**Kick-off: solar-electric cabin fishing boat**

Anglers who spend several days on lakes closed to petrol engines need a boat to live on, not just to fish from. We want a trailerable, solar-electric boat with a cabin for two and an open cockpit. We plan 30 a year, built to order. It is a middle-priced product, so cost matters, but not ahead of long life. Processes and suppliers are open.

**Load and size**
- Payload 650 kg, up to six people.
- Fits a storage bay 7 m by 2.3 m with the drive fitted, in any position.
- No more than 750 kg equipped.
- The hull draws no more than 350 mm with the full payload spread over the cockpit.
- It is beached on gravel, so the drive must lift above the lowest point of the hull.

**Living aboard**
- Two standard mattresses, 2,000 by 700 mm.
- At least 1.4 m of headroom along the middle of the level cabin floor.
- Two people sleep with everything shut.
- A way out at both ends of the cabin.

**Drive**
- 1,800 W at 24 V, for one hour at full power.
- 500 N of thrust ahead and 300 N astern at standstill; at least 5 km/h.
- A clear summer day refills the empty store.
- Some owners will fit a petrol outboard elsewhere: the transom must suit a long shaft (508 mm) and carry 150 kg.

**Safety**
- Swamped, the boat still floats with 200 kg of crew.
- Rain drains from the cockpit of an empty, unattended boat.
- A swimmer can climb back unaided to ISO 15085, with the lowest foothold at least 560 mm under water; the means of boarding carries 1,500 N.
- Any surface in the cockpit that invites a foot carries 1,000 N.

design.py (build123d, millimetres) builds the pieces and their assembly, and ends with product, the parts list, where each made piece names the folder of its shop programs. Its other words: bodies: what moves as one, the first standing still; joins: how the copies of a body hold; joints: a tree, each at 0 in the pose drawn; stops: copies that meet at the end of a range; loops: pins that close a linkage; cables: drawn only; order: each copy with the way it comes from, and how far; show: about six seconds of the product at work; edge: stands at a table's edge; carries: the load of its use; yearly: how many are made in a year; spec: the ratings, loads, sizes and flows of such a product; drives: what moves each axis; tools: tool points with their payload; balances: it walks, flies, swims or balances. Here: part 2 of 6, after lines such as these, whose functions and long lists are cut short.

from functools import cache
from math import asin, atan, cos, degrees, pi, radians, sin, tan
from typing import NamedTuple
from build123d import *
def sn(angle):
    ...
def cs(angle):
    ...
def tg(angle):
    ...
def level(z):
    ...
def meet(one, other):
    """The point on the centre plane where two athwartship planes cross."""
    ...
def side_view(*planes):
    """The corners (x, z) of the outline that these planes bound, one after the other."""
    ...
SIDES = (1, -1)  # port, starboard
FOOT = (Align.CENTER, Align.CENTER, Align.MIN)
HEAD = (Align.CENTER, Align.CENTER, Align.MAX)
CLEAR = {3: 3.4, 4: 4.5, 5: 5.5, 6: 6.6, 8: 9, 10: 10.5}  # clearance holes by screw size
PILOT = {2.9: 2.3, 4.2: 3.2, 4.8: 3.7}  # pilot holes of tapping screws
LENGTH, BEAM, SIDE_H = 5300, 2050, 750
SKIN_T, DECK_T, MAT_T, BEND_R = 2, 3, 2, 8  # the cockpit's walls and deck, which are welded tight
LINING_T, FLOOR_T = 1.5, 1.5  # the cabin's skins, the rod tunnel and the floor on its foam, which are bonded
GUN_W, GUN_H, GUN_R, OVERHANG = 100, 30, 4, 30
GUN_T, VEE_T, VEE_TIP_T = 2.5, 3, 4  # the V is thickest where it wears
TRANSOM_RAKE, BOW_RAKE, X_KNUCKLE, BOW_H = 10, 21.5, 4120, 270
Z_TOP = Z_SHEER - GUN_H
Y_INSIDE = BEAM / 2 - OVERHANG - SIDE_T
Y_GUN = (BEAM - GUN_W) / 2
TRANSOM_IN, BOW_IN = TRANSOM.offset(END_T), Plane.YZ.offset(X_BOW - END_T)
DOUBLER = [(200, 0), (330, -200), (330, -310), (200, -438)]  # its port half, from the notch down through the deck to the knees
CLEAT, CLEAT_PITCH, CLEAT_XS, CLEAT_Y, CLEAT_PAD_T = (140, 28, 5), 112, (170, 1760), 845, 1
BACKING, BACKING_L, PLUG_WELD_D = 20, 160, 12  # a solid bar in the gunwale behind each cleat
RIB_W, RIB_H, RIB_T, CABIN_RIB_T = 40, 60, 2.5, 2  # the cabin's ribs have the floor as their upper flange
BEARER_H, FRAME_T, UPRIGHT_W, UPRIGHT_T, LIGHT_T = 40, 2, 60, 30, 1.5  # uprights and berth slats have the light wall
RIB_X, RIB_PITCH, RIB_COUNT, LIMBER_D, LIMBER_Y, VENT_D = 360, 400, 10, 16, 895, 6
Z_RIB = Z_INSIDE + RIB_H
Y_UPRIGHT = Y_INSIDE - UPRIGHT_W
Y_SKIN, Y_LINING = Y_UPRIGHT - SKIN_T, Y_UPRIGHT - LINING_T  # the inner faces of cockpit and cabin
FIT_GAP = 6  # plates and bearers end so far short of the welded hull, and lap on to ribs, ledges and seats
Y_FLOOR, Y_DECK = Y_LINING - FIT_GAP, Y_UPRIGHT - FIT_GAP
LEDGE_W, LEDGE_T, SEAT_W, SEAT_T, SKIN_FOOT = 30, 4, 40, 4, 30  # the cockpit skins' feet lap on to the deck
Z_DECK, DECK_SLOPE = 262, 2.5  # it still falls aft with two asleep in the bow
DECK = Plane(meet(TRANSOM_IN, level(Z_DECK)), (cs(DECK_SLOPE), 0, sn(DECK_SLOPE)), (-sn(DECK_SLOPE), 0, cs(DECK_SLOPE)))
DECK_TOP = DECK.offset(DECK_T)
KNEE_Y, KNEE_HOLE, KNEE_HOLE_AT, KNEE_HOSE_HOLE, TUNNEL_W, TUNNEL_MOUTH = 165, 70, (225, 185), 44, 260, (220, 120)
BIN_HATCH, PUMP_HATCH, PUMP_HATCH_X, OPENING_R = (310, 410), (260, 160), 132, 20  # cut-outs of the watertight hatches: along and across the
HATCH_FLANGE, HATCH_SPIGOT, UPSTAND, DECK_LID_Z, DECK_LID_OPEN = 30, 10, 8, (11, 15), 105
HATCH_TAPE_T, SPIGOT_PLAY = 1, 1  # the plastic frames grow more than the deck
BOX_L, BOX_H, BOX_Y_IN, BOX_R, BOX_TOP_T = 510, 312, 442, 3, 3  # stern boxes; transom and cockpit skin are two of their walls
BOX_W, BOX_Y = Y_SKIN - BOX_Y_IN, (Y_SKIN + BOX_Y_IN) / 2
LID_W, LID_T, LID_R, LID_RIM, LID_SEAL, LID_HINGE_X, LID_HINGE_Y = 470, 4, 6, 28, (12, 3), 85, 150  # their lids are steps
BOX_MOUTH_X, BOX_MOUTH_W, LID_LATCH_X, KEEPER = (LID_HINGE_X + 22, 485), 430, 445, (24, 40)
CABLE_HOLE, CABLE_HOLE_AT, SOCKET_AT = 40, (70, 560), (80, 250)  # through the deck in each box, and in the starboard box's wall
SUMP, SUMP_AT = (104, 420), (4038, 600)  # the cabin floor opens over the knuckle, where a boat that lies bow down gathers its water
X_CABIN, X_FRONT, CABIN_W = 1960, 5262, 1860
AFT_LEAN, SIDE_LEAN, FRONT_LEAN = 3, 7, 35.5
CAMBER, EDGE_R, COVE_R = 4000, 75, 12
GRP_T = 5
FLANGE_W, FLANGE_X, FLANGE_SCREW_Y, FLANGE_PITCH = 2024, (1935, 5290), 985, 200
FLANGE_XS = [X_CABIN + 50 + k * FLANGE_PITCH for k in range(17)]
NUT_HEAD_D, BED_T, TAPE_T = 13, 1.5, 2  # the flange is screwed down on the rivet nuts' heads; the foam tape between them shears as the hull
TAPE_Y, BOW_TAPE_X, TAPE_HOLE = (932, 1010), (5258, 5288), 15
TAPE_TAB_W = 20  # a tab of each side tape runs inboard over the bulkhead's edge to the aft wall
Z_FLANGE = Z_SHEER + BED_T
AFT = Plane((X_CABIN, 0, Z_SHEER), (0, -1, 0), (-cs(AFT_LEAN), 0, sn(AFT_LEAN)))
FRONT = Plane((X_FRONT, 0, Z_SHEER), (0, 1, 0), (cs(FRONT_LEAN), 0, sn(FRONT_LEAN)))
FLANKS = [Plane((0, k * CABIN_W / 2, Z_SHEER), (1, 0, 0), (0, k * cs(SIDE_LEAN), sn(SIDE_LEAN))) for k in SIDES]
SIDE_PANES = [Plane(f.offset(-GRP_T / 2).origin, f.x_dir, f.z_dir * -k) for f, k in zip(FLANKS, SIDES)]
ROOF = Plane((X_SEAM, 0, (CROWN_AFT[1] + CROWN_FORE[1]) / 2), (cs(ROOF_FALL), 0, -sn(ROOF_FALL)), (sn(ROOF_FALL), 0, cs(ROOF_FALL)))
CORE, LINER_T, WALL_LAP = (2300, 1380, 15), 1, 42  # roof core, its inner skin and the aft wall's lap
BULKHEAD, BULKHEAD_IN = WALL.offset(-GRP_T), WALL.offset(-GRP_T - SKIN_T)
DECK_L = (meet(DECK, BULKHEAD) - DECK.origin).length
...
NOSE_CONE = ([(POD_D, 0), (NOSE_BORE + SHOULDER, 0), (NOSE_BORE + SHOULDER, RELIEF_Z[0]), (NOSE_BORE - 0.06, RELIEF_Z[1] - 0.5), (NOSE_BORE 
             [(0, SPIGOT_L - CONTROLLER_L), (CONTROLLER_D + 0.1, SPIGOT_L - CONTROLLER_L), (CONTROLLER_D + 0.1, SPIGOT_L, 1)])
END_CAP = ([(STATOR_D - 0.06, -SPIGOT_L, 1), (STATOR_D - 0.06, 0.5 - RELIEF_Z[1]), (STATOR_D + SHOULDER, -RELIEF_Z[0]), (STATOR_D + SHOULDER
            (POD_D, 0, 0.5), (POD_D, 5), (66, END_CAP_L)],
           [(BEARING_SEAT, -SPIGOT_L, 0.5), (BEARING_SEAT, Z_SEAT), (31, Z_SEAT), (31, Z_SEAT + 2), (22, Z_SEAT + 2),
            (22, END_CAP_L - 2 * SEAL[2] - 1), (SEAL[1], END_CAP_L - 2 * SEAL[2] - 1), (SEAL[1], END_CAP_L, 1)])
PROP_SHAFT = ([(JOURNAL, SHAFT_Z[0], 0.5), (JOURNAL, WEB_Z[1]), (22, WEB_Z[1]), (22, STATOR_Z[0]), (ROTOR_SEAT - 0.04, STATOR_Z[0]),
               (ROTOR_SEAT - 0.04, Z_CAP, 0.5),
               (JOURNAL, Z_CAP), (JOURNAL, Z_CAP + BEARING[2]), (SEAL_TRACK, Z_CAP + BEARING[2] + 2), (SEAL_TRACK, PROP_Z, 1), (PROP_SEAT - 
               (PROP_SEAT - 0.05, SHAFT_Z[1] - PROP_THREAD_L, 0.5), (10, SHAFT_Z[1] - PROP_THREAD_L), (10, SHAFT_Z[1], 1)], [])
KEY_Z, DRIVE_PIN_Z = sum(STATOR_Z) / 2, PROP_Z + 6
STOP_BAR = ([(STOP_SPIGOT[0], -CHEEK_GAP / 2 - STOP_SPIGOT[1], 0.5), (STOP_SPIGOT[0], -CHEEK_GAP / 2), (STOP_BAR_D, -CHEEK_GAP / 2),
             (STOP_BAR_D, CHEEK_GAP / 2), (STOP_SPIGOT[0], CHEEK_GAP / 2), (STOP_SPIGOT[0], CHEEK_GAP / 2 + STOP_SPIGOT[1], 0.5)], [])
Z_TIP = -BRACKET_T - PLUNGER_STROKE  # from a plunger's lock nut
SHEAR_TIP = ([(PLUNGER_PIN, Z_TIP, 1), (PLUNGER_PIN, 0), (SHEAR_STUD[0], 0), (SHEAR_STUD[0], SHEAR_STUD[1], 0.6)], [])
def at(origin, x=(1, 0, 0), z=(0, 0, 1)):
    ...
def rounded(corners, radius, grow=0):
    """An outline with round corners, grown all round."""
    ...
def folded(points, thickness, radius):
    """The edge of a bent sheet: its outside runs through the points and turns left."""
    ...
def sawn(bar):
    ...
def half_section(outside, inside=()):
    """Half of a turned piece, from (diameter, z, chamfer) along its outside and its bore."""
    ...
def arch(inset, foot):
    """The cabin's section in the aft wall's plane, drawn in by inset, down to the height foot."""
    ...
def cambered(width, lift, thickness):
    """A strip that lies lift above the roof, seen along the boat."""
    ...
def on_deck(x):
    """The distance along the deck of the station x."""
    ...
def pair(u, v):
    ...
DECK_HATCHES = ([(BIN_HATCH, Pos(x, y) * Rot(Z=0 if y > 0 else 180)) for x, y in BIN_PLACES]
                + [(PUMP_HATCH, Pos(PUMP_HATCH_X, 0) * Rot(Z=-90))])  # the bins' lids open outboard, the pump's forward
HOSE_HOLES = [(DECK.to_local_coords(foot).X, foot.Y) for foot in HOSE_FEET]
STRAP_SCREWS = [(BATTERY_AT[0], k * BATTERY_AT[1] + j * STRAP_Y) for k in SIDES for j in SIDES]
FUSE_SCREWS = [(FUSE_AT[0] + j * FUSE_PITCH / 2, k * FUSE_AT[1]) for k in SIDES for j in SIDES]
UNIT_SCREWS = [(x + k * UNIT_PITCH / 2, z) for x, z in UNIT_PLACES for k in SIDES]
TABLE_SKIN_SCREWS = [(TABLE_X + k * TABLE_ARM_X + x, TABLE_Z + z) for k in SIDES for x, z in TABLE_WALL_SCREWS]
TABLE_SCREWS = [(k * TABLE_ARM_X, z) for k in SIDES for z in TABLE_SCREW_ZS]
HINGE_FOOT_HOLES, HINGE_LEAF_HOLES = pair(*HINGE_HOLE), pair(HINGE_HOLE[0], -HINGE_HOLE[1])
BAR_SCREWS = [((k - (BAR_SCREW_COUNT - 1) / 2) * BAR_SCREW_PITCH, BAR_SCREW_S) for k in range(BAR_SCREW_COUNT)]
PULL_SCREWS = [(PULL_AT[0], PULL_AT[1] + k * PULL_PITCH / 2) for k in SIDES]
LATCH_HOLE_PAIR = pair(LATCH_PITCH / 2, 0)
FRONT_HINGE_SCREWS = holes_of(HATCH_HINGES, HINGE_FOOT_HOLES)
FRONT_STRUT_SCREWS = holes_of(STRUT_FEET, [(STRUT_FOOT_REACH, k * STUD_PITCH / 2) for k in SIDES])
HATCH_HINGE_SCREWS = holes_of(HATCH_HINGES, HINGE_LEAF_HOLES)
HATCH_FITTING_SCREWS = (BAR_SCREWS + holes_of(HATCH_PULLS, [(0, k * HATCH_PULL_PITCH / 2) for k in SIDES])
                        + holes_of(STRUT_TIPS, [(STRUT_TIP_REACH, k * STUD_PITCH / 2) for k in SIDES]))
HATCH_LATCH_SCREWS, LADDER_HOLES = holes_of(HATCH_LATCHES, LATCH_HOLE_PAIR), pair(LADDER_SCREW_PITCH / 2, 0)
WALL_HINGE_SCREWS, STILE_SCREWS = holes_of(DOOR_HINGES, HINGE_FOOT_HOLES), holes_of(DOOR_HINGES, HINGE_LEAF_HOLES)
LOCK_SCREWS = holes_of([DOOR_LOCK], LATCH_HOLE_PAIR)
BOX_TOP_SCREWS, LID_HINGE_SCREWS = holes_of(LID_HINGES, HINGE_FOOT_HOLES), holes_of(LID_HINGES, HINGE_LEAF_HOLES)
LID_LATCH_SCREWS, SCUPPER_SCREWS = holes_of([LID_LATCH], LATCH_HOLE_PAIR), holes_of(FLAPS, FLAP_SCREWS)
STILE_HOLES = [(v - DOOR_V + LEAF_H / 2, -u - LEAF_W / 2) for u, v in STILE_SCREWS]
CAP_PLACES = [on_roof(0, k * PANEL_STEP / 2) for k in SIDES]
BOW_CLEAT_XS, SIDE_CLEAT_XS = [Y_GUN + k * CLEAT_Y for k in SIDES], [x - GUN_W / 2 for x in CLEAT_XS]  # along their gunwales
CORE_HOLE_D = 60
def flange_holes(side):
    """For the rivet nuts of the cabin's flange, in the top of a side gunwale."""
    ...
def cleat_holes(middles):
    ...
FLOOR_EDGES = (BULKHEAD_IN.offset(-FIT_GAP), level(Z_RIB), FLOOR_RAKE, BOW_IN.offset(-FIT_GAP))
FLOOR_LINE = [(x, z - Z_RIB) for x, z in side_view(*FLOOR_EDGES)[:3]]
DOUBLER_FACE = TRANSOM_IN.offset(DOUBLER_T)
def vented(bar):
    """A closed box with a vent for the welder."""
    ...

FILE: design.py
def make_port_gunwale():
    with BuildPart() as gunwale:
        add(sawn(SIDE_GUNWALE))
        with Locations(flange_holes(1)):
            Hole(RIVET_NUT[0] / 2, 2 * GUN_T)
        for xs, d in ((cleat_holes(SIDE_CLEAT_XS), CLEAR[6]), (SIDE_CLEAT_XS, PLUG_WELD_D)):
            with Locations([(x, 0, GUN_H / 2) for x in xs]):
                Hole(d / 2, 2 * GUN_T)
    return gunwale.part


def make_starboard_gunwale():
    with BuildPart() as gunwale:
        add(make_port_gunwale())
        mirror(about=Plane.XZ, mode=Mode.REPLACE)
    return gunwale.part


def make_bow_gunwale():
    with BuildPart() as gunwale:
        add(sawn(BOW_GUNWALE))
        for xs, d in ((cleat_holes(BOW_CLEAT_XS), CLEAR[6]), (BOW_CLEAT_XS, PLUG_WELD_D)):
            with Locations([at((x, GUN_W / 2, 0), z=(0, 1, 0)) for x in xs]):
                Hole(d / 2, 2 * GUN_T)
    return gunwale.part


def make_cleat_backing():
    with BuildPart() as bar:
        add(sawn(CLEAT_BACKING))
        with Locations([(x, 0) for x in cleat_holes([BACKING_L / 2])]):
            Hole(3)  # M6
    return bar.part


def make_port_quarter_rail():
    return sawn(STERN_GUNWALES[1])


def make_starboard_quarter_rail():
    return sawn(STERN_GUNWALES[-1])


def make_bulkhead():
    y_gun, sill = Y_GUN - GUN_W / 2 - 1, DOOR_V - DOORWAY[1] / 2
    half = [(Y_INSIDE, V_BOTTOM), (Y_INSIDE, V_TOP), (y_gun, V_TOP), (y_gun, V_SHEER), (DOORWAY[0] / 2, V_SHEER), (DOORWAY[0] / 2, sill)]
    with BuildPart() as bulkhead:
        with BuildSketch():
            Polygon(*half, *[(-u, v) for u, v in reversed(half)], align=None)
            with Locations((0, V_BOTTOM + RIB_H + 10 + TUNNEL_MOUTH[1] / 2)):
                RectangleRounded(*TUNNEL_MOUTH, 20, mode=Mode.SUBTRACT)
            with Locations(pair(LIMBER_Y, V_BOTTOM)):
                Circle(LIMBER_D, mode=Mode.SUBTRACT)
        extrude(amount=SKIN_T)
        with Locations(BULKHEAD_HOLES):
            Hole(CABLE_HOLE / 2)
        with Locations(WALL_SCREWS):
            Hole(RIVET_NUT[0] / 2)
        with Locations(WALL_HINGE_SCREWS[2:]):
            Hole(CLEAR[5] / 2)
    return bulkhead.part


def make_cabin_floor():
    with BuildPart() as floor:
        extrude(Plane.XZ * folded(FLOOR_LINE, FLOOR_T, BEND_R), Y_FLOOR, both=True)
        with BuildSketch(), Locations(SUMP_AT):
            RectangleRounded(*SUMP, OPENING_R)
        extrude(amount=FLOOR_T, mode=Mode.SUBTRACT)
    return floor.part


def cabin_skin(screws):
    """Stands on the ribs beside the floor, and is bonded to the uprights."""
    with BuildPart() as skin:
        with BuildSketch() as outline:
            Polygon(*side_view(*FLOOR_EDGES, level(Z_TOP)), align=None)
            fillet(outline.vertices().sort_by_distance((X_KNUCKLE, 0, 0))[0], 2 * BEND_R)
        extrude(amount=LINING_T)
        with Locations(screws):
            Hole(PILOT[4.2] / 2)
    return skin.part


def make_port_cabin_skin():
    return cabin_skin(TABLE_SKIN_SCREWS)


def make_starboard_cabin_skin():
    return cabin_skin(UNIT_SCREWS)


COCKPIT_SKIN = [tuple(DECK_TOP.to_local_coords((x, 0, z)))[::2] for x, z in side_view(TRANSOM_IN, DECK_TOP, BULKHEAD.offset(FIT_GAP), level(Z_TOP))]


def cockpit_skin(side):
    """Lies against the uprights; its foot turns inboard on to the deck."""
    section = [(-side * SKIN_FOOT, 0), (0, 0), (0, SIDE_H)][::side]
    with BuildPart() as skin:
        extrude(Plane.YZ * folded(section, SKIN_T, BOX_R), LENGTH, both=True)
        with BuildSketch(Plane.XZ):
            Polygon(*COCKPIT_SKIN, align=None)
        extrude(amount=SKIN_FOOT, both=True, mode=Mode.INTERSECT)
    return skin.part


def make_port_cockpit_skin():
    return cockpit_skin(1)


def make_starboard_cockpit_skin():
    return cockpit_skin(-1)


TUNNEL_X = (RIB_X - RIB_W / 2, meet(BULKHEAD, level(Z_RIB)).X)


def make_rod_tunnel():
    section = [(-TUNNEL_W / 2, SIDE_H), (-TUNNEL_W / 2, 0), (TUNNEL_W / 2, 0), (TUNNEL_W / 2, SIDE_H)]
    with BuildPart() as tunnel:
        extrude(Plane.YZ.offset(TUNNEL_X[0]) * folded(section, LINING_T, BOX_R), TUNNEL_X[1] - TUNNEL_X[0], dir=(1, 0, 0))
        split(bisect_by=Plane(DECK.offset(-BEARER_H).origin - Vector(0, 0, Z_RIB), z_dir=DECK.z_dir), keep=Keep.BOTTOM)
    return tunnel.part


def round_opening(opening, grow=0):
    with BuildSketch() as outline:
        RectangleRounded(opening[0] + 2 * grow, opening[1] + 2 * grow, OPENING_R + grow)
    return outline.sketch


def make_cockpit_deck():
    with BuildPart() as deck:
        with BuildSketch():
            Rectangle(DECK_L - FIT_GAP, 2 * Y_DECK, align=(Align.MIN, Align.CENTER))
            Rectangle(on_deck(meet(DECK, DOUBLER_FACE).X), 2 * DOUBLER[1][0] + 2, align=(Align.MIN, Align.CENTER), mode=Mode.SUBTRACT)
            for opening, place in DECK_HATCHES:
                with Locations(place):
                    add(round_opening(opening), mode=Mode.SUBTRACT)
        extrude(amount=DECK_T)
        with Locations([(CABLE_HOLE_AT[0], k * CABLE_HOLE_AT[1]) for k in SIDES], HOSE_HOLES):
            Hole(CABLE_HOLE / 2)
        with Locations(STRAP_SCREWS + FUSE_SCREWS):
            Hole(PILOT[4.2] / 2)
    return deck.part


def hatch_tape(opening):
    """Acrylic foam that sticks on both faces, and bonds a hatch's flange to the deck."""
    with BuildPart() as tape:
        extrude(round_opening(opening, HATCH_FLANGE) - round_opening(opening), HATCH_TAPE_T)
    return tape.part


def make_bin_hatch_tape():
    return hatch_tape(BIN_HATCH)


def make_pump_hatch_tape():
    return hatch_tape(PUMP_HATCH)


def make_deck_mat():
    edge, well = Y_UPRIGHT - SKIN_FOOT - 6, BOX_Y_IN - 6
    half = [(DECK_L - FIT_GAP - 6, edge), (BOX_L + 6, edge), (BOX_L + 6, well), (14, well)]
    with BuildPart() as mat:
        with BuildSketch():
            Polygon(*half, *[(x, -y) for x, y in reversed(half)], align=None)
            for opening, place in DECK_HATCHES:
                with Locations(place):
                    add(round_opening(opening, HATCH_FLANGE + 1), mode=Mode.SUBTRACT)
            with Locations((BUFFER_AT.X, BUFFER_AT.Y)):
                Circle(BUFFER_FOOT / 2 + 1, mode=Mode.SUBTRACT)
        extrude(amount=MAT_T)
    return mat.part


def make_cabin_mat():
    with BuildPart() as mat:
        with BuildSketch():
            with Locations(((FLOOR_LINE[0][0] + FLOOR_LINE[1][0]) / 2, 0)):
                RectangleRounded(FLOOR_LINE[1][0] - FLOOR_LINE[0][0] - 12, 2 * Y_FLOOR, 10)
            with Locations(SUMP_AT):
                RectangleRounded(*SUMP, OPENING_R, mode=Mode.SUBTRACT)
        extrude(amount=MAT_T)
    return mat.part


BOX_BACK = Plane(DECK_TOP.to_local_coords(TRANSOM_IN.origin), z_dir=(cs(TRANSOM_RAKE - DECK_SLOPE), 0, sn(TRANSOM_RAKE - DECK_SLOPE)))
ISOLATOR_SCREWS = [(ISOLATOR_AT[0] + k * ISOLATOR_PITCH / 2, ISOLATOR_AT[1]) for k in SIDES]
BOX_AFT = [(meet(BOX_BACK, level(z)).X, z) for z in (0, BOX_H)]
SOCKET_SCREWS = [(SOCKET_AT[0] + k * SOCKET_PITCH / 2, SOCKET_AT[1]) for k in SIDES]
BOX_NOTCH = [(SKIN_FOOT - 1, 0), (SKIN_FOOT - 1, SKIN_T), (BOX_R, SKIN_T), (0, SKIN_T + BOX_R)]  # over the skin's foot, from the front wall's end
BOX_WALL_HOLES = {1: [], -1: [(SOCKET_AT, CABLE_HOLE), (ISOLATOR_AT, CABLE_HOLE), *[(p, PILOT[4.2]) for p in ISOLATOR_SCREWS + SOCKET_SCREWS]]}


def stern_box(side):
    """The front and the inboard wall in one piece; the front runs out to the cockpit skin."""
    plan = [(-BOX_H, -side * BOX_W / 2), (BOX_L, -side * BOX_W / 2), (BOX_L, side * BOX_W / 2)][::side]
    with BuildPart() as walls:
        extrude(folded(plan, SKIN_T, BOX_R), BOX_H, dir=(0, 0, 1))
        split(bisect_by=BOX_BACK)
        with BuildSketch(Plane.YZ.offset(BOX_L)):
            Polygon(*[(side * (BOX_W / 2 - y), z) for y, z in (*BOX_NOTCH, (0, 0))][::-side], align=None)
        extrude(amount=SKIN_T, both=True, mode=Mode.SUBTRACT)
        for place, d in BOX_WALL_HOLES[side]:
            with Locations(Plane.XZ.location * Pos(place)):
                Hole(d / 2)
    return walls.part


def make_port_stern_box():
    return stern_box(1)


def make_starboard_stern_box():
    return stern_box(-1)


def box_mouth(grow=0):
    with BuildSketch() as outline, Locations((sum(BOX_MOUTH_X) / 2, 0)):
        RectangleRounded(BOX_MOUTH_X[1] - BOX_MOUTH_X[0] + 2 * grow, BOX_MOUTH_W + 2 * grow, 8 + grow)
    return outline.sketch


def make_box_top():
    aft = BOX_AFT[1][0]
    with BuildPart() as top:
        with BuildSketch():
            with Locations((aft, 0)):
                Rectangle(BOX_L - aft, BOX_W, align=(Align.MIN, Align.CENTER))
            add(box_mouth(), mode=Mode.SUBTRACT)
            with Locations((BOX_MOUTH_X[1], 0)):  # the latch's tongue goes under this tab
                RectangleRounded(2 * KEEPER[0], KEEPER[1], 5)
        extrude(amount=BOX_TOP_T)
        with Locations(BOX_TOP_SCREWS):
            Hole(PILOT[4.8] / 2)
    return top.part


def make_lid_seal():
    return bulb_seal(lambda grow: box_mouth(LID_SEAL[0] / 2 + grow), *LID_SEAL)


LID_X = (LID_HINGE_X + HINGE_GAP, BOX_L + LID_R + LID_T)
LID_HOLES = [((LID_LATCH_X, 0), LOCK_D), *[(p, CLEAR[5]) for p in LID_HINGE_SCREWS + LID_LATCH_SCREWS]]


def make_box_lid():
    """Lies upside down as it is folded."""
    aft, fore = LID_X
    with BuildPart() as lid:
        extrude(Plane.XZ * folded([(aft, 0), (fore, 0), (fore, LID_RIM)], LID_T, LID_R), LID_W / 2, both=True)
        for place, d in LID_HOLES:
            with Locations(place):
                Hole(d / 2)
    return lid.part


def make_battery_chock():
    return sawn(CHOCK)


def make_bottom_foam():
    return sawn(FOAM_BLOCKS["bottom"])


def make_side_foam():
    return sawn(FOAM_BLOCKS["side"])


def make_bow_foam():
    return sawn(FOAM_BLOCKS["bow"])


def make_cockpit_foam():
    return sawn(FOAM_BLOCKS["cockpit"])


def turned(outside, inside=()):
    with BuildPart() as piece:
        revolve(half_section(outside, inside).faces(), Axis.Z)
    return piece.part


def make_drain_boss():
    return turned(*DRAIN_BOSS)


def make_cleat_pad():
    with BuildPart() as pad:
        with BuildSketch():
            SlotOverall(*CLEAT[:2])
        extrude(amount=CLEAT_PAD_T)
        with Locations(pair(CLEAT_PITCH / 2, 0)):
            Hole(CLEAR[6] / 2)
    return pad.part


# ================================================================ cabin
@cache
def cabin_form(inset):
    """The cabin as a solid: its outside, or with inset the room in it."""
    with BuildPart() as form:
        with Locations(ROOF.location * Pos(Z=-CAMBER) * Rot(Y=90)):
            Cylinder(CAMBER - inset, LENGTH)
        for wall in (FRONT, AFT, *FLANKS):
            split(bisect_by=wall.offset(-inset), keep=Keep.BOTTOM)
        split(bisect_by=level(Z_FLANGE - inset))
        fillet([e for e in form.edges() if e.center().Z > Z_FLANGE + 1], EDGE_R - inset)
    return form.part


def raised(plane, z, lean):
    """A plane moved out by z along the pull of a mould, which lies lean degrees under its normal."""
    return plane.location * Pos(0, -z * tg(lean), z)


def drafted(plane, corners, radius, grow, low, high, draft=1.0, lean=0):
    """A rounded outline drawn from low to high above a plane; it narrows by the draft."""
    with BuildPart() as plug:
        loft([raised(plane, z, lean) * rounded(corners, radius, grow - (z - low) * tg(draft)) for z in (low, high)], ruled=True)
    return plug.part


@cache
def cabin_outside():
    with BuildPart() as cabin:
        add(cabin_form(0))
        with BuildSketch(level(Z_FLANGE)), Locations((sum(FLANGE_X) / 2, 0)):
            RectangleRounded(FLANGE_X[1] - FLANGE_X[0], FLANGE_W, 12)
        extrude(amount=GRP_T, taper=3)
        flange = cabin.faces().filter_by(Plane.XY).sort_by(Axis.Z)[1]
        fillet(flange.inner_wires()[0].edges(), COVE_R)
    return cabin.part


def side_window_cut(side, reach=GRP_T):
    pane = SIDE_PANES[SIDES.index(side)]
    with BuildPart() as cut:
        loft([raised(pane, -side * z, -side * SIDE_LEAN) * rounded(SIDE_WINDOW, WINDOW_R, (z + GRP_T) * tg(1)) for z in (-GRP_T, reach)], ruled=True)
    return cut.part


def hatchway_cut():
    return drafted(FRONT, COAMING, COAMING_R, -COAMING_W / 2, -2 * GRP_T, COAMING_H + 1, -2, FRONT_LEAN)


def aft_cut(reach=60):
    with BuildPart() as cut:
        loft([raised(AFT, z, AFT_LEAN) * arch(EDGE_R + WALL_LAP - z * tg(1), -GUN_H) for z in (-2 * GRP_T, reach)], ruled=True)
    return cut.part


@cache
def cabin_moulding():
    with BuildPart() as shell:
        add(cabin_outside())
        add(drafted(FRONT, COAMING, COAMING_R, COAMING_W / 2, -1, COAMING_H, 2, FRONT_LEAN))
        for cut in (cabin_form(GRP_T), hatchway_cut(), aft_cut(), *map(side_window_cut, SIDES)):
            add(cut, mode=Mode.SUBTRACT)
    return shell.part


FLANGE_SCREWS = [(x, k * FLANGE_SCREW_Y, Z_FLANGE + GRP_T) for k in SIDES for x in FLANGE_XS]


def make_cabin_shell():
    with BuildPart() as shell:
        add(cabin_moulding())
        with Locations(FLANGE_SCREWS, [AFT.location * Pos(p) for p in RIM_BOLTS]):
            Hole(FLOAT_HOLE / 2, 2 * GRP_T)
        with Locations([FRONT.location * Pos(p) for p in FRONT_HINGE_SCREWS + FRONT_STRUT_SCREWS]):
            Hole(CLEAR[5] / 2, 2 * GRP_T)
        with Locations(CAP_PLACES):
            Hole(CAP_HOLE / 2, 2 * GRP_T)
    return shell.part


def make_side_tape():
    """Sticks on both faces, and runs round each rivet nut; the origin is on the line of the screws."""
    with BuildPart() as tape:
        with BuildSketch():
            with Locations((X_CABIN, TAPE_Y[0] - FLANGE_SCREW_Y)):
                Rectangle(BOW_TAPE_X[0] - X_CABIN, TAPE_Y[1] - TAPE_Y[0], align=Align.MIN)
                Rectangle(TAPE_TAB_W, TAPE_Y[0] - (CABIN_W / 2 - WALL_INSET), align=(Align.MIN, Align.MAX))
            with Locations([(x, 0) for x in FLANGE_XS]):
                Circle(TAPE_HOLE / 2, mode=Mode.SUBTRACT)
        extrude(amount=TAPE_T / 2, both=True)
    return tape.part


def make_bow_tape():
    """Butts against the ends of both side tapes."""
    with BuildPart() as tape:
        Box(BOW_TAPE_X[1] - BOW_TAPE_X[0], 2 * TAPE_Y[1], TAPE_T)
    return tape.part

CORE_LIFT = -GRP_T - BOND_T - CORE[2]
LINER_LIFT = CORE_LIFT - BOND_T - LINER_T


def roof_layer(lift, thickness):
    with BuildPart() as layer:
        extrude(cambered(CORE[1], lift, thickness), CORE[0] / 2, both=True)
        with Locations([ROOF.location.inverse() * p for p in CAP_PLACES]):
            Hole(CORE_HOLE_D / 2, 4 * CORE[2])
    return layer.part


def make_roof_core():
    return roof_layer(CORE_LIFT, CORE[2])


def make_roof_liner():
    """The inner skin that makes the roof a sandwich."""
    return roof_layer(LINER_LIFT, LINER_T)


@cache
def hatch_forms():
    """The hatch's outside, the room under it, and its window."""
    with BuildPart() as outside:
        add(drafted(Plane.XY, HATCH, HATCH_R, 0, HATCH_GAP, HATCH_H, 2))
        fillet(outside.faces().sort_by(Axis.Z)[-1].edges(), HATCH_EDGE_R)
    with BuildPart() as room:
        add(drafted(Plane.XY, HATCH, HATCH_R, -GRP_T, 0, HATCH_H - GRP_T, 2))
        fillet(room.faces().sort_by(Axis.Z)[-1].edges(), HATCH_EDGE_R - GRP_T)
    return outside.part, room.part, drafted(Plane.XY, HATCH_WINDOW, WINDOW_R, 0, HATCH_H - 2 * GRP_T, HATCH_H + GRP_T, -1)


def make_hatch():
    outside, room, window = hatch_forms()
    with BuildPart() as hatch:
        add(outside)
        add([room, window], mode=Mode.SUBTRACT)
        with Locations([(u, s, HATCH_H) for u, s in HATCH_HINGE_SCREWS + HATCH_FITTING_SCREWS]):
            Hole(CLEAR[5] / 2, 2 * GRP_T)
    return hatch.part


LATCH_BAR_TAPS, LATCH_BAR_SINKS = ([(HATCH_BAR[0] / 2 + u, 0, HATCH_BAR[2] / 2) for u, _ in screws] for screws in (BAR_SCREWS, HATCH_LATCH_SCREWS))
SINK_D = 11.2  # ISO 10642 M5


def make_latch_bar():
    """Spreads the latches' pull along the hatch's lower edge."""
    with BuildPart() as bar:
        add(sawn(LATCH_BAR))
        with Locations(LATCH_BAR_TAPS):
            Hole(2.5)  # M5
        with Locations(LATCH_BAR_SINKS):
            CounterSinkHole(CLEAR[5] / 2, SINK_D / 2, counter_sink_angle=90)
    return bar.part


def make_aft_wall():
    with BuildPart() as wall:
        with BuildSketch():
            add(arch(WALL_INSET, V_WALL_FOOT))
            with Locations((0, DOOR_V)):
                Rectangle(*DOORWAY, mode=Mode.SUBTRACT)
            with Locations(pair(AFT_WINDOW_U, 0)):
                add(rounded(AFT_WINDOW, WINDOW_R), mode=Mode.SUBTRACT)
        extrude(amount=GRP_T)
        for places, d in ((pair(*AIR_VENT_AT), AIR_VENT_D + 0.5), (WALL_SCREWS, FLOAT_HOLE), (RIM_BOLTS, TEE_NUT_D), (WALL_HINGE_SCREWS, CLEAR[5]),
                          ([(0, LAMP_V)], LAMP_HOLE)):
            with Locations(places):
                Hole(d / 2)
    return wall.part


def pane(corners):
    with BuildPart() as glazing:
        extrude(rounded(corners, WINDOW_R, -GASKET_WEB), PANE_T / 2, both=True)
    return glazing.part


def make_side_pane():
    return pane(SIDE_WINDOW)


def make_hatch_pane():
    return pane(HATCH_WINDOW)


def make_aft_pane():
    return pane(AFT_WINDOW)


def gasket(corners):
    """An H-section glazing rubber: one groove takes the wall, the other the pane."""
    half = GRP_T / 2 + GASKET_LIP
    with BuildPart() as rubber:
        extrude(rounded(corners, WINDOW_R, GASKET_LAP), half, both=True)
        extrude(rounded(corners, WINDOW_R, -GASKET_WEB - GASKET_LAP), half, both=True, mode=Mode.SUBTRACT)
        chamfer([e for f in rubber.faces().filter_by(Plane.XY) for e in f.edges()], GASKET_LIP - 1)
        extrude(rounded(corners, WINDOW_R, -GASKET_WEB), PANE_T / 2, both=True, mode=Mode.SUBTRACT)
        with BuildSketch():
            add(rounded(corners, WINDOW_R, 2 * GASKET_LAP))
            add(rounded(corners, WINDOW_R), mode=Mode.SUBTRACT)
        extrude(amount=GRP_T / 2, both=True, mode=Mode.SUBTRACT)
    return rubber.part


def make_side_gasket():
    return gasket(SIDE_WINDOW)


def make_hatch_gasket():
    return gasket(HATCH_WINDOW)


def make_aft_gasket():
    return gasket(AFT_WINDOW)


def bulb_seal(outline, width, height):
    """A hollow strip as it lies squeezed; outline(grow) is its middle line, grown. The slit vents it."""
    with BuildPart() as seal:
        for outer, inner, low, high, mode in ((width / 2, -width / 2, 0, height, Mode.ADD), (width / 2 - 1, 1 - width / 2, 1, height - 1, Mode.SUBTRACT),
                                              (0, -width / 2 - 1, 1, 1.5, Mode.SUBTRACT)):
            extrude(level(low) * (outline(outer) - outline(inner)), high - low, mode=mode)
    return seal.part


def make_hatch_seal():
    return bulb_seal(lambda grow: rounded(COAMING, COAMING_R, grow), SEAL_W, HATCH_H - GRP_T - COAMING_H)


def make_door_jamb():
    return sawn(DOOR_JAMB)


def make_door_sill():
    return sawn(DOOR_SILL)


def make_hinge_stile():
    with BuildPart() as stile:
        add(sawn(DOOR_STILE))
        with Locations([(x, y, STILE_D / 2) for x, y in STILE_HOLES]):
            Hole(PILOT[4.8] / 2, 2 * FRAME_T)
    return stile.part


def make_lock_stile():
    return sawn(DOOR_STILE)


def make_door_rail():
    return sawn(DOOR_RAIL)


def make_door_drip():
    return sawn(DOOR_DRIP)


def make_door_panel():
    with BuildPart() as panel:
        with BuildSketch():
            with Locations((0, DOOR_V)):
                RectangleRounded(DOOR_W - 6, DOOR_H - 6, 5)
            with Locations([(0, v) for v in DOOR_VENT_VS]):
                RectangleRounded(*DOOR_VENT, DOOR_VENT_R, mode=Mode.SUBTRACT)
        extrude(amount=DOOR_PANEL_T)
        with Locations((LOCK_U, DOOR_V)):
            Hole(LOCK_D / 2)
        with Locations(LOCK_SCREWS + PULL_SCREWS):
            Hole(CLEAR[5] / 2)
    return panel.part


def make_door_seal():
    corners = [(j * (DOOR_W + JAMB) / 2, k * (DOOR_H + JAMB) / 2) for j, k in ((1, 1), (-1, 1), (-1, -1), (1, -1))]
    return bulb_seal(lambda grow: rounded(corners, 10, grow), 14, HATCH_H - STILE_D - JAMB_T)


def make_panel_clip():
    with BuildPart() as clip:
        extrude(rounded([(-CLIP[0] / 2, 0), (CLIP[0] / 2, 0), (0, CLIP[1])], 3), CLIP[2])
    return clip.part


# ================================================================ furniture
def make_berth_rail():
    return sawn(BERTH_RAIL)


def make_berth_slat():
    return vented(BERTH_SLAT)


def make_berth_leg():
    return sawn(BERTH_LEG)


def make_bow_leg():
    return sawn(BOW_LEG)


def make_berth_ear():
    with BuildPart() as ear:
        with BuildSketch():
            Circle(EAR_W / 2)
            Rectangle(EAR_W, MATTRESS_T + RAIL, align=(Align.CENTER, Align.MAX))
        extrude(amount=EAR_T)
        Hole(PIVOT_HOLE / 2)
        with Locations((0, -BERTH_LATCH_R)):
            Hole(LATCH_HOLE_D / 2)
    return ear.part


def make_berth_bracket():
    wall, nose = Y_LINING - BERTH_AXIS[1] - WALL_PAD[2], -BERTH_LATCH_R - 22
    with BuildPart() as bracket:
        with BuildSketch() as outline:
            Polygon((wall, -BRACKET_H / 2), (wall, BRACKET_H / 2), (nose, 44), (nose, -22), align=None)
            fillet(outline.vertices().group_by(Axis.X)[0], 12)
        extrude(amount=BRACKET_T)
        for place, d in (((0, 0), PIVOT_D), (BERTH_STOP_AT, 8), ((-BERTH_LATCH_R, 0), PLUNGER_D)):  # M10, M8, M16 x 1.5
            with Locations(place):
                Hole(d / 2)
    return bracket.part


def make_wall_pad():
    """Spreads a berth bracket's load over the skin, in front of an upright."""
    with BuildPart() as pad:
        with BuildSketch():
            RectangleRounded(*WALL_PAD[:2], 10)
        extrude(amount=WALL_PAD[2])
    return pad.part


TABLE_PILOT = (3, 11.5)


def make_table_top():
    with BuildPart() as top:
        with Locations((0, TABLE_END - TABLE_L / 2)):
            Box(TABLE_W, TABLE_L, TABLE_T, align=FOOT)
        with Locations(TABLE_SCREWS):
            Hole(TABLE_PILOT[0] / 2, TABLE_PILOT[1])
    return top.part


def make_long_rim():
    return sawn(LONG_RIM)


def make_short_rim():
    return sawn(SHORT_RIM)


# ================================================================ outboard
def in_cheek(point):
    """A point given from the tilt axis, in the bracket's own directions."""
    return tuple(CLAMP.to_local_coords(SWIVEL.from_local_coords(point)))[:2]


def make_bracket_cheek():
    with BuildPart() as cheek:
        with BuildSketch() as outline:
            Polygon(*CHEEK, align=None)
            fillet([v for v in outline.vertices() if v.Y > 0 or v.X < -CLAMP_BAR[2] - 1 or v.X > JAW_X], 14)
            fillet([v for v in outline.vertices() if abs(v.Y) < 0.01 and v.X > 1], 4)
        extrude(amount=CHEEK_T)
        for place, d in (((0, 0), PIVOT_HOLE), (THRUST_BAR_AT, STOP_SPIGOT[0] + 0.2), (TILT_BAR_AT, STOP_SPIGOT[0] + 0.2), (LATCH_HOLES[0], PLUNGER_D)):
            with Locations(in_cheek(place)):
                Hole(d / 2)
    return cheek.part


CLAMP_HOLES = [CLAMP_BAR[0] / 2 + k * CLAMP_SCREW_Y for k in SIDES]


def make_clamp_beam():
    with BuildPart() as beam:
        add(sawn(CLAMP_BEAM))
        with Locations([(x, 0) for x in CLAMP_HOLES]):
            Hole(5)  # M10
    return beam.part


def make_foot_bar():
    with BuildPart() as bar:
        add(sawn(CLAMP_BEAM))
        with Locations([(x, 0) for x in CLAMP_HOLES]):
            Hole(CLEAR[8] / 2)
    return bar.part


def make_stop_bar():
    return turned(*STOP_BAR)


def make_shear_tip():
    with BuildPart() as tip:
        add(turned(*SHEAR_TIP))
        with Locations(at((0, 0, Z_TIP), z=(0, 0, -1))):
            Hole(SHEAR_BORE[0] / 2, SHEAR_BORE[1])
    return tip.part


def swivel_outline():
    with BuildSketch() as outline:
        Polygon((SWIVEL_TOP, SWIVEL_TOP), (SWIVEL_BACK, SWIVEL_TOP), (SWIVEL_BACK, SWIVEL_FOOT), (SWIVEL_CHIN, SWIVEL_FOOT), (SWIVEL_CHIN, SWIVEL_LOBE),
                (0, SWIVEL_LOBE), (0, -36), (SWIVEL_TOP, -12), align=None)
        fillet(outline.vertices().sort_by_distance((SWIVEL_TOP, SWIVEL_TOP, 0))[0], SWIVEL_TOP - 1)
        fillet([v for v in outline.vertices() if SWIVEL_FOOT < v.Y < -10], 11)
        fillet([v for v in outline.vertices() if v.X == SWIVEL_BACK or v.Y == SWIVEL_FOOT], 5)
    return outline.sketch


def make_swivel_housing():
    """X forward and Y up from the tilt axis."""
    with BuildPart() as housing:
        extrude(swivel_outline(), SWIVEL_W / 2, both=True)
        Hole(PIVOT_D / 2 + 0.05)
        for p, d in zip(LATCH_HOLES, TILT_HOLE_DS):
            with Locations(at((p.X, p.Y, -SWIVEL_W / 2), z=(0, 0, -1))):
                Hole(d / 2, LATCH_HOLE_DEPTH)
        with Locations(at((-STEER_OFFSET, SWIVEL_TOP, 0), z=(0, 1, 0))):
            Hole(BUSH_D / 2)
            Cone(BUSH_D / 2, BUSH_D / 2 + 0.5, 0.5, align=HEAD, mode=Mode.SUBTRACT)
            with Locations((STEER_PIN_R, 0)):
                Hole((STEER_PIN_D - PIN_FIT) / 2, STEER_PIN_DEPTH)
        with Locations(at((SWIVEL_BACK, Z_FRICTION, 0), (0, 1, 0), (-1, 0, 0))):
            Hole(KNOB_D / 2, -SWIVEL_BACK - STEER_OFFSET)  # M10
    return housing.part


def make_steering_bush():
    return turned(*BUSH)


def radial(radius, z, turn=0):
    """A place on a round piece that looks outward, turn degrees from X."""
    return Rot(Z=turn) * at((radius, 0, z), (0, 0, 1), (1, 0, 0))


def with_radial_hole(outline, radius, z, d):
    with BuildPart() as piece:
        add(turned(*outline))
        with Locations(radial(radius, z, 180)):
            Hole(d / 2, radius)
    return piece.part


SLOT_TURN = STEER_LOCK - degrees((SLOT_W - STEER_PIN_D) / 2 / STEER_PIN_R)


def stop_slot():
    with BuildSketch() as slot:
        SlotArc(Edge.make_circle(STEER_PIN_R, start_angle=-SLOT_TURN, end_angle=SLOT_TURN), SLOT_W)
    return slot.sketch


def make_steering_sleeve():
    with BuildPart() as sleeve:
        add(with_radial_hole(SLEEVE, HUB_D / 2, Z_DEPTH_SCREW, KNOB_D))  # M10
        extrude(stop_slot(), SLEEVE_FLANGE_T, dir=(0, 0, 1), mode=Mode.SUBTRACT)
        with Locations([radial(HUB_D / 2, z, 90) for z in KEY_SCREW_ZS]):
            Hole(4, HUB_D / 2)  # M8
    return sleeve.part


def make_sleeve_ring():
    return with_radial_hole(SLEEVE_RING, RING_D / 2, RING_H / 2, 6)  # M6


def make_depth_collar():
    return with_radial_hole(DEPTH_COLLAR, COLLAR_D / 2, COLLAR_H / 2, 8)  # M8


HEAD_BOLT_XS = [SHAFT_TUBE.length + z - TUBE_TOP for z in HEAD_BOLT_ZS]
KEYWAY_X = (Z_SLEEVE + KEY_SCREW_ZS[0] - DEPTH_LIFT - Z_TUBE - KEYWAY[0], Z_SLEEVE + KEY_SCREW_ZS[1] + DEPTH_DROP - Z_TUBE + KEYWAY[0])


def make_shaft_tube():
    with BuildPart() as tube:
        add(sawn(SHAFT_TUBE))
        with Locations([(x, 0) for x in HEAD_BOLT_XS]):
            Hole(HEAD_BOLT_HOLE / 2)
        with BuildSketch(Plane.XZ.offset(TUBE_D / 2)), Locations((sum(KEYWAY_X) / 2, 0)):  # in its side, where thrust bends it least
            SlotOverall(KEYWAY_X[1] - KEYWAY_X[0], KEYWAY[0])
        extrude(amount=-KEYWAY[1], mode=Mode.SUBTRACT)
    return tube.part


def make_pod_neck():
    return turned(*NECK)


POD_SCREWS = [radial(POD_SCREW_R, z, turn) for z in (POD_SCREW_Z, POD_L - POD_SCREW_Z) for turn in POD_SCREW_TURNS]
POD_TAP_DEPTH = POD_SCREW_L + 4


def make_pod_housing():
    with BuildPart() as housing:
        add(turned(*POD_HOUSING))
        with Locations(radial(NECK_SEAT, POD_NECK_Z)):
            Cylinder(NECK_D / 2 + 0.1, POD_D / 2, align=FOOT, mode=Mode.SUBTRACT)
            Hole(TUBE_D / 2 - TUBE_T, NECK_SEAT / 2)
        with Locations((WIRE_WAY[0], 0, WEB_Z[0])):
            Cylinder(WIRE_WAY[1] / 2, WEB_Z[1] - WEB_Z[0], align=FOOT, mode=Mode.SUBTRACT)
        with Locations([screw * Pos(Z=POD_D / 2 - POD_SCREW_R) for screw in POD_SCREWS]):
            CounterSinkHole(CLEAR[4] / 2, POD_SINK_D / 2, POD_SCREW_L, 90)
    return housing.part


def nose_section():
    """Half of the nose: a round tip, an ogive, then the spigot and the controller's pocket."""
    with BuildSketch(Plane.XZ) as half:
        with BuildLine():
            RadiusArc((0, -NOSE_L), NOSE_SHOULDER, -NOSE_TIP_R)
            RadiusArc(NOSE_SHOULDER, (POD_D / 2, 0), -OGIVE_R)
            Polyline(*[(d / 2, z) for d, z, *_ in (*NOSE_CONE[0], *reversed(NOSE_CONE[1]))], (0, -NOSE_L))
        make_face()
        chamfer(half.vertices().group_by(Axis.Y)[-1], 1)
    return half.sketch


def groove_section(d, z):
    """The groove for a 2.5 mm O-ring in a spigot that enters the bore d."""
    return half_section([(d, z - GROOVE_W / 2), (d, z + GROOVE_W / 2)], [(d - 2 * GROOVE_DEPTH, z - GROOVE_W / 2), (d - 2 * GROOVE_DEPTH, z + GROOVE_W / 2)])


def make_nose_cone():
    with BuildPart() as nose:
        revolve(nose_section().faces(), Axis.Z)
        revolve(groove_section(NOSE_BORE, GROOVE_Z).faces(), Axis.Z, mode=Mode.SUBTRACT)
        with Locations(POD_SCREWS[:3]):
            Hole(2, POD_TAP_DEPTH)  # M4
    return nose.part


def make_end_cap():
    with BuildPart() as cap:
        add(turned(*END_CAP))
        revolve(groove_section(STATOR_D, -GROOVE_Z).faces(), Axis.Z, mode=Mode.SUBTRACT)
        with Locations([Pos(Z=-POD_L) * p for p in POD_SCREWS[3:]]):
            Hole(2, POD_TAP_DEPTH)  # M4
    return cap.part


def make_skeg():
    with BuildPart() as skeg:
        with BuildSketch() as outline:
            Polygon(*SKEG, align=None)
            fillet(outline.vertices().group_by(Axis.X)[0], 10)
        extrude(amount=SKEG_T)
    return skeg.part


KEY_FLOOR = ROTOR_SEAT / 2 - 3.5  # keyway to DIN 6885


def make_propeller_shaft():
    with BuildPart() as shaft:
        add(turned(*PROP_SHAFT))
        with BuildSketch(Plane(radial(KEY_FLOOR, KEY_Z))):
            SlotOverall(KEY[2], KEY[0])
        extrude(amount=KEY[1], mode=Mode.SUBTRACT)
        with Locations(radial(0, DRIVE_PIN_Z)):
            Hole(DRIVE_PIN[0] / 2 + 0.05)  # the pin is loose, and shut in by the hub
    return shaft.part


def head_form(inset):
    rows = [(HEAD_ROWS[0][0] + inset, *HEAD_ROWS[0][1:]), *HEAD_ROWS[1:-1], (HEAD_ROWS[-1][0] - inset, *HEAD_ROWS[-1][1:])]
    with BuildPart() as form:
        for x, half_w, half_h in rows:
            with BuildSketch(Plane.YZ.offset(x)):
                Ellipse(half_w - inset + 0.5, half_h - inset)
        loft()
    return form.part


ALONG_X = at((0, 0, 0), (0, 1, 0), (1, 0, 0))
BOARD_POSTS = [(BOARD_AT[0] + x, y, BOARD_AT[2]) for x, y in BOARD_SCREWS]
BOSS_D, COVER_SCREW_Z = 9, HEAD_PARTING - 4
GLANDS = [at((GLAND_X, k * LEAD_Y, GLAND_Z), z=(0, 0, -1)) for k in SIDES]
TILLER_PIVOT = at((TILLER_PIVOT_X, 0, 0), z=(0, -1, 0))
WIRE_PASSAGE, WIRE_PASSAGE_L = Pos(X_WIRE_SEAL + 1, 0, THROTTLE_WIRE_Z) * Rot(Y=WIRE_RISE) * ALONG_X, X_WIRE_SEAL - SPINE[1][0] + 3


def head_rim(grow=0):
    return rounded([(x, -y) for x, y in HEAD_RIM] + HEAD_RIM[::-1], 2 * RIM_W, grow)


def head_pillars():
    """The pillars of the cover screws, and the webs that tie them to the wall."""
    with BuildSketch() as pillars:
        for x, y in COVER_SCREWS:
            with Locations((x, y + (20 if y > 0 else -20))):
                SlotOverall(40 + BOSS_D + 1, BOSS_D + 1, rotation=90)
    return pillars.sketch


def head_gasket_outline():
    with BuildSketch() as outline:
        add(head_rim())
        add(head_rim(-RIM_W) - head_pillars(), mode=Mode.SUBTRACT)
    return outline.sketch


@cache
def head_shell():
    """The hollow head with its rim, pillars and posts, before it is parted."""
    with BuildPart() as room:
        add(head_form(HEAD_T))
        split(bisect_by=Plane.YZ.offset(HEAD_END - HEAD_END_T), keep=Keep.BOTTOM)
        extrude(level(HEAD_PARTING) * (head_rim(RIM_W) - head_rim(-RIM_W)), RIM_H, both=True, mode=Mode.SUBTRACT)
        extrude(head_pillars(), 40, both=True, mode=Mode.SUBTRACT)
        with Locations(BOARD_POSTS):
            Cylinder(BOSS_D / 2 - 1, 40, align=HEAD, mode=Mode.SUBTRACT)
    with BuildPart() as shell:
        add(head_form(0))
        add(room.part, mode=Mode.SUBTRACT)
    return shell.part


def cover_room(grow):
    """All that lies over the parting and aft of the nose."""
    with BuildPart() as room, Locations((HEAD_END + grow, 0, HEAD_PARTING)):
        Box(300, 150, 50, align=(Align.MAX, Align.CENTER, Align.MIN))
    return room.part


def tiller_trough():
    """The tiller lies on its floor, and folded up it meets its aft wall; the bolt draws two bosses on to it, so that it stays up."""
    half, reach = TILLER_D / 2, 2 * NOSE_H
    back = Vector(0, half).rotate(Axis.Z, TILLER_UP)
    with BuildPart() as trough:
        with BuildSketch(TILLER_PIVOT):
            Polygon((0, 0), (reach, 0), (reach, reach), back + Vector(reach, 0).rotate(Axis.Z, TILLER_UP), back, align=None)
            Circle(TILLER_POCKET_R)
        extrude(amount=half + TILLER_PLAY / 2, both=True)
        with Locations(Pos(TILLER_PIVOT_X, 0, TILLER_PLAY / 2 + 0.02) * ALONG_X):
            Cylinder(half + TILLER_PLAY / 2 + 0.02, reach, align=FOOT)
        with Locations([TILLER_PIVOT * Pos(Z=k * (half + 1)) for k in SIDES]):
            Cylinder(half - 4, 2, mode=Mode.SUBTRACT)
    return trough.part

def make_head_base():
    with BuildPart() as spine:  # carries the tiller's bending to the neck
        for x, top in SPINE:
            with Locations((x, 0, top)):
                Box(HEAD_END - x, 150, 50, align=(Align.MIN, Align.CENTER, Align.MAX))
        add(head_form(HEAD_T / 2), mode=Mode.INTERSECT)
    with BuildPart() as nose:
        with BuildSketch(Plane.YZ.offset(NOSE_X[0] + 1)):
            RectangleRounded(HEAD_NECK_D, NOSE_H, NOSE_R)
        extrude(amount=NOSE_X[1] - NOSE_X[0] - 1)
        fillet(nose.faces().sort_by(Axis.X)[-1].edges(), 4)
    with BuildPart() as base:
        add([head_shell(), spine.part, nose.part])
        add(cover_room(0.3), mode=Mode.SUBTRACT)
        add(turned([(HEAD_NECK_D - 4, HEAD_NECK_Z, 1), (HEAD_NECK_D, HEAD_NECK_Z + 7), (HEAD_NECK_D, TUBE_TOP + 14)]))
        with BuildSketch(level(GLAND_Z)), Locations((GLAND_X, 0)):
            SlotOverall(2 * LEAD_Y + GLAND_D + 10, GLAND_D + 10, rotation=90)
        extrude(amount=GLAND_DEPTH + 12)
        with Locations((STOP_SWITCH_X, 0, STOP_SWITCH_Z[0])):
            Cylinder(12, STOP_SWITCH_Z[1] - STOP_SWITCH_Z[0], align=FOOT)
            Hole(6.1)
        with Locations((STOP_SWITCH_X, 0, STOP_SWITCH_Z[1])):
            Cylinder(11.5, 4, align=FOOT, mode=Mode.SUBTRACT)
        with Locations((WEEP_X, 0, STOP_SWITCH_Z[0])):
            Cylinder(WEEP_D / 2, 14, align=FOOT, mode=Mode.SUBTRACT)
        extrude(level(HEAD_PARTING) * head_rim(0.3), -HEAD_GASKET_SEAT, mode=Mode.SUBTRACT)
        add(tiller_trough(), mode=Mode.SUBTRACT)
        with Locations(Pos(TILLER_PIVOT_X, 0, THROTTLE_WIRE_Z) * ALONG_X):
            Hole(WIRE_SEAL[1] / 2, TILLER_PIVOT_X - X_WIRE_SEAL)
        with Locations(WIRE_PASSAGE):
            Hole(WIRE_RISE_D / 2, WIRE_PASSAGE_L)
        with Locations((0, 0, TUBE_TOP)):
            Cylinder((TUBE_D + TUBE_PLAY) / 2, -HEAD_NECK_Z, align=HEAD, mode=Mode.SUBTRACT)
            Cone(TUBE_D / 2 - TUBE_T, TUBE_D / 2 + 1, SPINE[0][1] - TUBE_TOP, align=FOOT, mode=Mode.SUBTRACT)
        with Locations([ALONG_X * Pos(Y=z) for z in HEAD_BOLT_ZS], TILLER_PIVOT):
            Hole(HEAD_BOLT_HOLE / 2)
        with Locations(GLANDS):
            Hole((GLAND_D - GLAND_PITCH) / 2, GLAND_DEPTH)  # printed at the core size, and tapped M20 x 1.5
            Hole(TAIL_D / 2 + 1, -GLAND_Z)
        with Locations(BOARD_POSTS):
            Hole(PILOT[2.9] / 2, 9)
        with Locations([at((x, y, COVER_SCREW_Z), z=(0, 0, -1)) for x, y in COVER_SCREWS]):
            Hole(CLEAR[3] / 2)
            Cylinder(3.2, 32, align=FOOT, mode=Mode.SUBTRACT)
    return base.part


def make_head_cover():
    with BuildPart() as cover:
        add(head_shell())
        add(cover_room(0), mode=Mode.INTERSECT)
        with Locations([(x, y, HEAD_PARTING) for x, y in COVER_SCREWS]):
            Hole(PILOT[2.9] / 2, 11)
    return cover.part


def make_head_gasket():
    """It runs round the rim, and round each screw."""
    with BuildPart() as gasket:
        extrude(head_gasket_outline(), HEAD_GASKET_T)
        with Locations(COVER_SCREWS):
            Hole(CLEAR[3] / 2)
    return gasket.part


def make_tiller_tube():
    with BuildPart() as tube:
        add(sawn(TILLER_TUBE))
        with Locations((TILLER_PIVOT_X - TILLER_X[0], 0)):
            Hole(HEAD_BOLT_HOLE / 2)
    return tube.part


def make_tiller_board():
    with BuildPart() as board:
        with BuildSketch():
            RectangleRounded(*BOARD[:2], 2)
        extrude(amount=BOARD[2])
        with Locations(BOARD_SCREWS):
            Hole(1.6)
    return board.part


# ================================================================ bought parts
def keyed(piece, size, top, depth):
    """A screw with its hexagon socket."""
    with BuildPart() as screw:
        add(piece)
        with BuildSketch(level(top)):
            RegularPolygon(size / 2, 6, major_radius=False)
        extrude(amount=-depth, mode=Mode.SUBTRACT)
    return screw.part


def make_button_screw(d, length):
    head, high, key = {5: (9.5, 2.75, 3), 6: (10.5, 3.3, 4)}[d]
    return keyed(turned([(d, -length, 0.6), (d, 0), (head, 0), (head, 0.15 * high), (0.85 * head, 0.55 * high), (0.5 * head, high)]), key, high, 0.6 * high)


def make_flanged_screw(length):
    """ISO 7380-2, M6: its collar spreads the load on the laminate."""
    return keyed(turned([(6, -length, 0.6), (6, 0), (13.6, 0), (13.6, 1.2), (10, 1.2), (8.5, 2.4), (5.2, 3.3)]), 4, 3.3, 2)


def make_countersunk_screw(d, length):
    return keyed(turned([(d, -length, 0.1 * d), (d, -0.62 * d), (2.24 * d, 0)]), {4: 2.5, 5: 3, 6: 4}[d], 0, 0.4 * d)


def make_cap_screw(d, length):
    head, key = {6: (10, 5), 8: (13, 6)}[d]
    return keyed(turned([(d, -length, 0.6), (d, 0), (head, 0), (head, d, 0.1 * d)]), key, d, 0.55 * d)


def make_set_screw(d, length):
    return keyed(turned([(d, -length, 0.6), (d, 0)]), d / 2, 0, d / 2)


def make_dog_screw():
    shoulder = DOG_POINT[1] - KEY_SCREW_L
    return keyed(turned([(DOG_POINT[0], -KEY_SCREW_L, 0.3), (DOG_POINT[0], shoulder), (8, shoulder), (8, 0)]), 4, 0, 4)


def make_tapping_screw(d, length):
    with BuildPart() as screw:
        add(turned([(0.2 * d, -length), (d, 0.8 * d - length), (d, 0), (1.9 * d, 0), (1.9 * d, 0.48 * d), (1.25 * d, 0.83 * d)]))
        with Locations((0, 0, 0.83 * d)), PolarLocations(0, 2, angular_range=180):
            Box(d, 0.2 * d, d, mode=Mode.SUBTRACT)
    return screw.part


def hexagon(across, height, bore=0):
    with BuildPart() as nut:
        with BuildSketch():
            RegularPolygon(across / 2, 6, major_radius=False)
            if bore:
                Circle(bore / 2, mode=Mode.SUBTRACT)
        extrude(amount=height)
    return nut.part


def make_hex_bolt(d, length, across=16, head=6.4):
    with BuildPart() as bolt:
        add(hexagon(across, head))
        add(turned([(d, -length, 0.6), (d, 0)]))
    return bolt.part


def make_lock_nut(d):
    across, height, top = {5: (8, 4.7, 6.2), 6: (10, 5.2, 7), 10: (16, 8.4, 11.4)}[d]
    with BuildPart() as nut:
        add(hexagon(across, height, d))
        add(turned([(0.94 * across, height), (0.8 * across, top)], [(d, height), (d, top)]))
    return nut.part


def make_tee_nut():
    return turned([(TEE_NUT_D, 0.5 - GRP_T), (TEE_NUT_D, 0), (19, 0), (19, 1.5)], [(6, 0.5 - GRP_T), (6, 1.5)])


def make_rivet_nut():
    """Its bulge behind the wall is left off."""
    return turned([(RIVET_NUT[0], -RIVET_NUT[1], 0.5), (RIVET_NUT[0], 0)], [(6, -RIVET_NUT[1]), (6, 0)])


def make_flange_nut():
    """A rivet nut with a flat head, whose top is the origin; its bulge is left off."""
    foot = -BED_T - RIVET_NUT[1]
    return turned([(RIVET_NUT[0], foot, 0.5), (RIVET_NUT[0], -BED_T), (NUT_HEAD_D, -BED_T), (NUT_HEAD_D, 0)], [(6, foot), (6, 0)])


def make_ring(bore, outside, height):
    return turned([(outside, 0), (outside, height)], [(bore, 0), (bore, height)])


def make_outer_ring():
    bore, track, low, high = 23.4, 28.1, BEARING[2] / 2 - 2.05, BEARING[2] / 2 + 2.05
    return turned([(BEARING[1], 0), (BEARING[1], BEARING[2])], [(bore, 0), (bore, low), (track, low), (track, high), (bore, high), (bore, BEARING[2])])


def make_inner_ring():
    land, balls, low, high = 22.8, 28, BEARING[2] / 2 - 2, BEARING[2] / 2 + 2
    return turned([(land, 0), (land, low), (balls, low), (balls, high), (land, high), (land, BEARING[2])], [(BEARING[0], 0), (BEARING[0], BEARING[2])])


def make_dowel(d, length):
    return turned([(d, 0, 0.1 * d), (d, length, 0.1 * d)])


def make_o_ring(d):
    with BuildPart() as ring:
        Torus(d / 2 - GROOVE_DEPTH + CORD_D / 2, CORD_D / 2)
    return ring.part


def make_lip_seal():
    return turned([(SEAL[1], 0), (SEAL[1], SEAL[2], 0.5)], [(SEAL[0] + 3, 0), (SEAL_TRACK, SEAL[2] / 2), (SEAL_TRACK, SEAL[2] / 2 + 1), (SEAL[0] + 3, SEAL[2])])


def make_key():
    with BuildPart() as key:
        with BuildSketch():
            SlotOverall(KEY[2], KEY[0])
        extrude(amount=KEY[1])
    return key.part


def make_cleat():
    """Folded flat."""
    with BuildPart() as cleat:
        with BuildSketch():
            SlotOverall(*CLEAT[:2])
        extrude(amount=CLEAT[2])
        with Locations(pair(20, -2)):
            Box(14, 22, 15, align=FOOT)
        with Locations(ALONG_X * Pos(5, 11)):
            add(turned([(6, -47), (12, -30), (12, 30), (6, 47)]))
        with Locations([(u, v, CLEAT[2]) for u, v in pair(CLEAT_PITCH / 2, 0)]):
            CounterSinkHole(CLEAR[6] / 2, 6.72, counter_sink_angle=90)
    return cleat.part


def make_hinge_foot(crank=HATCH_H):
    with BuildPart() as foot:
        with BuildSketch(), Locations((0, HINGE_LEAF / 2 - 1)):
            RectangleRounded(HINGE_W, HINGE_LEAF + 2, 1.5)
        extrude(amount=HINGE_T)
        Box(HINGE_W, 4, crank - KNUCKLE_R, align=FOOT)
        with Locations(pair(HINGE_W * 3 / 8, 0)):
            Box(HINGE_W / 4, 4, crank + KNUCKLE_R, align=FOOT)
        with Locations(ALONG_X * Pos(Y=crank + KNUCKLE_R)):
            Cylinder(KNUCKLE_R / 2, HINGE_W)
            with Locations([(0, 0, k * HINGE_W * 3 / 8) for k in SIDES]):
                Cylinder(KNUCKLE_R, HINGE_W / 4)
        with Locations(HINGE_FOOT_HOLES):
            Hole(CLEAR[5] / 2)
    return foot.part


def make_hinge_leaf(crank=HATCH_H):
    with BuildPart() as leaf:
        with BuildSketch(level(crank)):
            with Locations((0, -HINGE_LEAF / 2 - 1)):
                RectangleRounded(HINGE_W, HINGE_LEAF - 2 * KNUCKLE_R, 4)
            Rectangle(HINGE_W / 2 - 0.4, 2 * KNUCKLE_R, align=(Align.CENTER, Align.MAX))
        extrude(amount=HINGE_T)
        with Locations(ALONG_X * Pos(Y=crank + KNUCKLE_R)):
            Cylinder(KNUCKLE_R, HINGE_W / 2 - 0.4)
            Hole(KNUCKLE_R / 2 + 0.05)
        with Locations(HINGE_LEAF_HOLES):
            Hole(CLEAR[5] / 2)
    return leaf.part


class Cam(NamedTuple):
    """A latch's tongue: its land lies grip behind the door, out to the radius land; from there a ramp falls away by draw, out to reach."""
    grip: float
    land: float
    reach: float
    draw: float

    @property
    def barrel(self):
        return max(self.grip + self.draw, 16)


HATCH_CAM, DOOR_CAM = Cam(HATCH_H - HATCH_BAR[2], 22, 54, 9), Cam(HATCH_H - STILE_D - DOOR_PANEL_T + JAMB - JAMB_T, 44, 76, 7)
LID_CAM, DOG_CAM = Cam(LID_SEAL[1] + BOX_TOP_T, 22, 36, 3), Cam(DECK_LID_Z[0] + HATCH_SPIGOT, 22, 34, 3)


def lug_slot(width, reach, start, end):
    """A lug that points along Y sweeps this slot, and lies flat on either end of it."""
    with BuildSketch() as slot:
        Polygon((0, 0), *[Vector(0, 2 * reach).rotate(Axis.Z, turn) for turn in (start, (start + end) / 2, end)], align=None)
        for turn in (start, end):
            Rectangle(width, 2 * reach, rotation=turn, align=(Align.CENTER, Align.MIN))
        Circle(reach + 0.2, mode=Mode.INTERSECT)
    return slot.sketch


def make_latch_body(cam):
    with BuildPart() as body:
        with BuildSketch():
            SlotOverall(LATCH_PITCH + 18, 24)
        extrude(amount=5)
        Cylinder(10, cam.barrel - 0.1, align=FOOT)
        Hole(5.05)
        with Locations((0, 0, 10)):
            Cylinder(7.1, 4.2, mode=Mode.SUBTRACT)
        extrude(level(10) * lug_slot(*LATCH_LUG, -LATCH_TURN, 0), 2.1, both=True, mode=Mode.SUBTRACT)
        with Locations(LATCH_HOLE_PAIR):
            Hole(2.5)
    return body.part
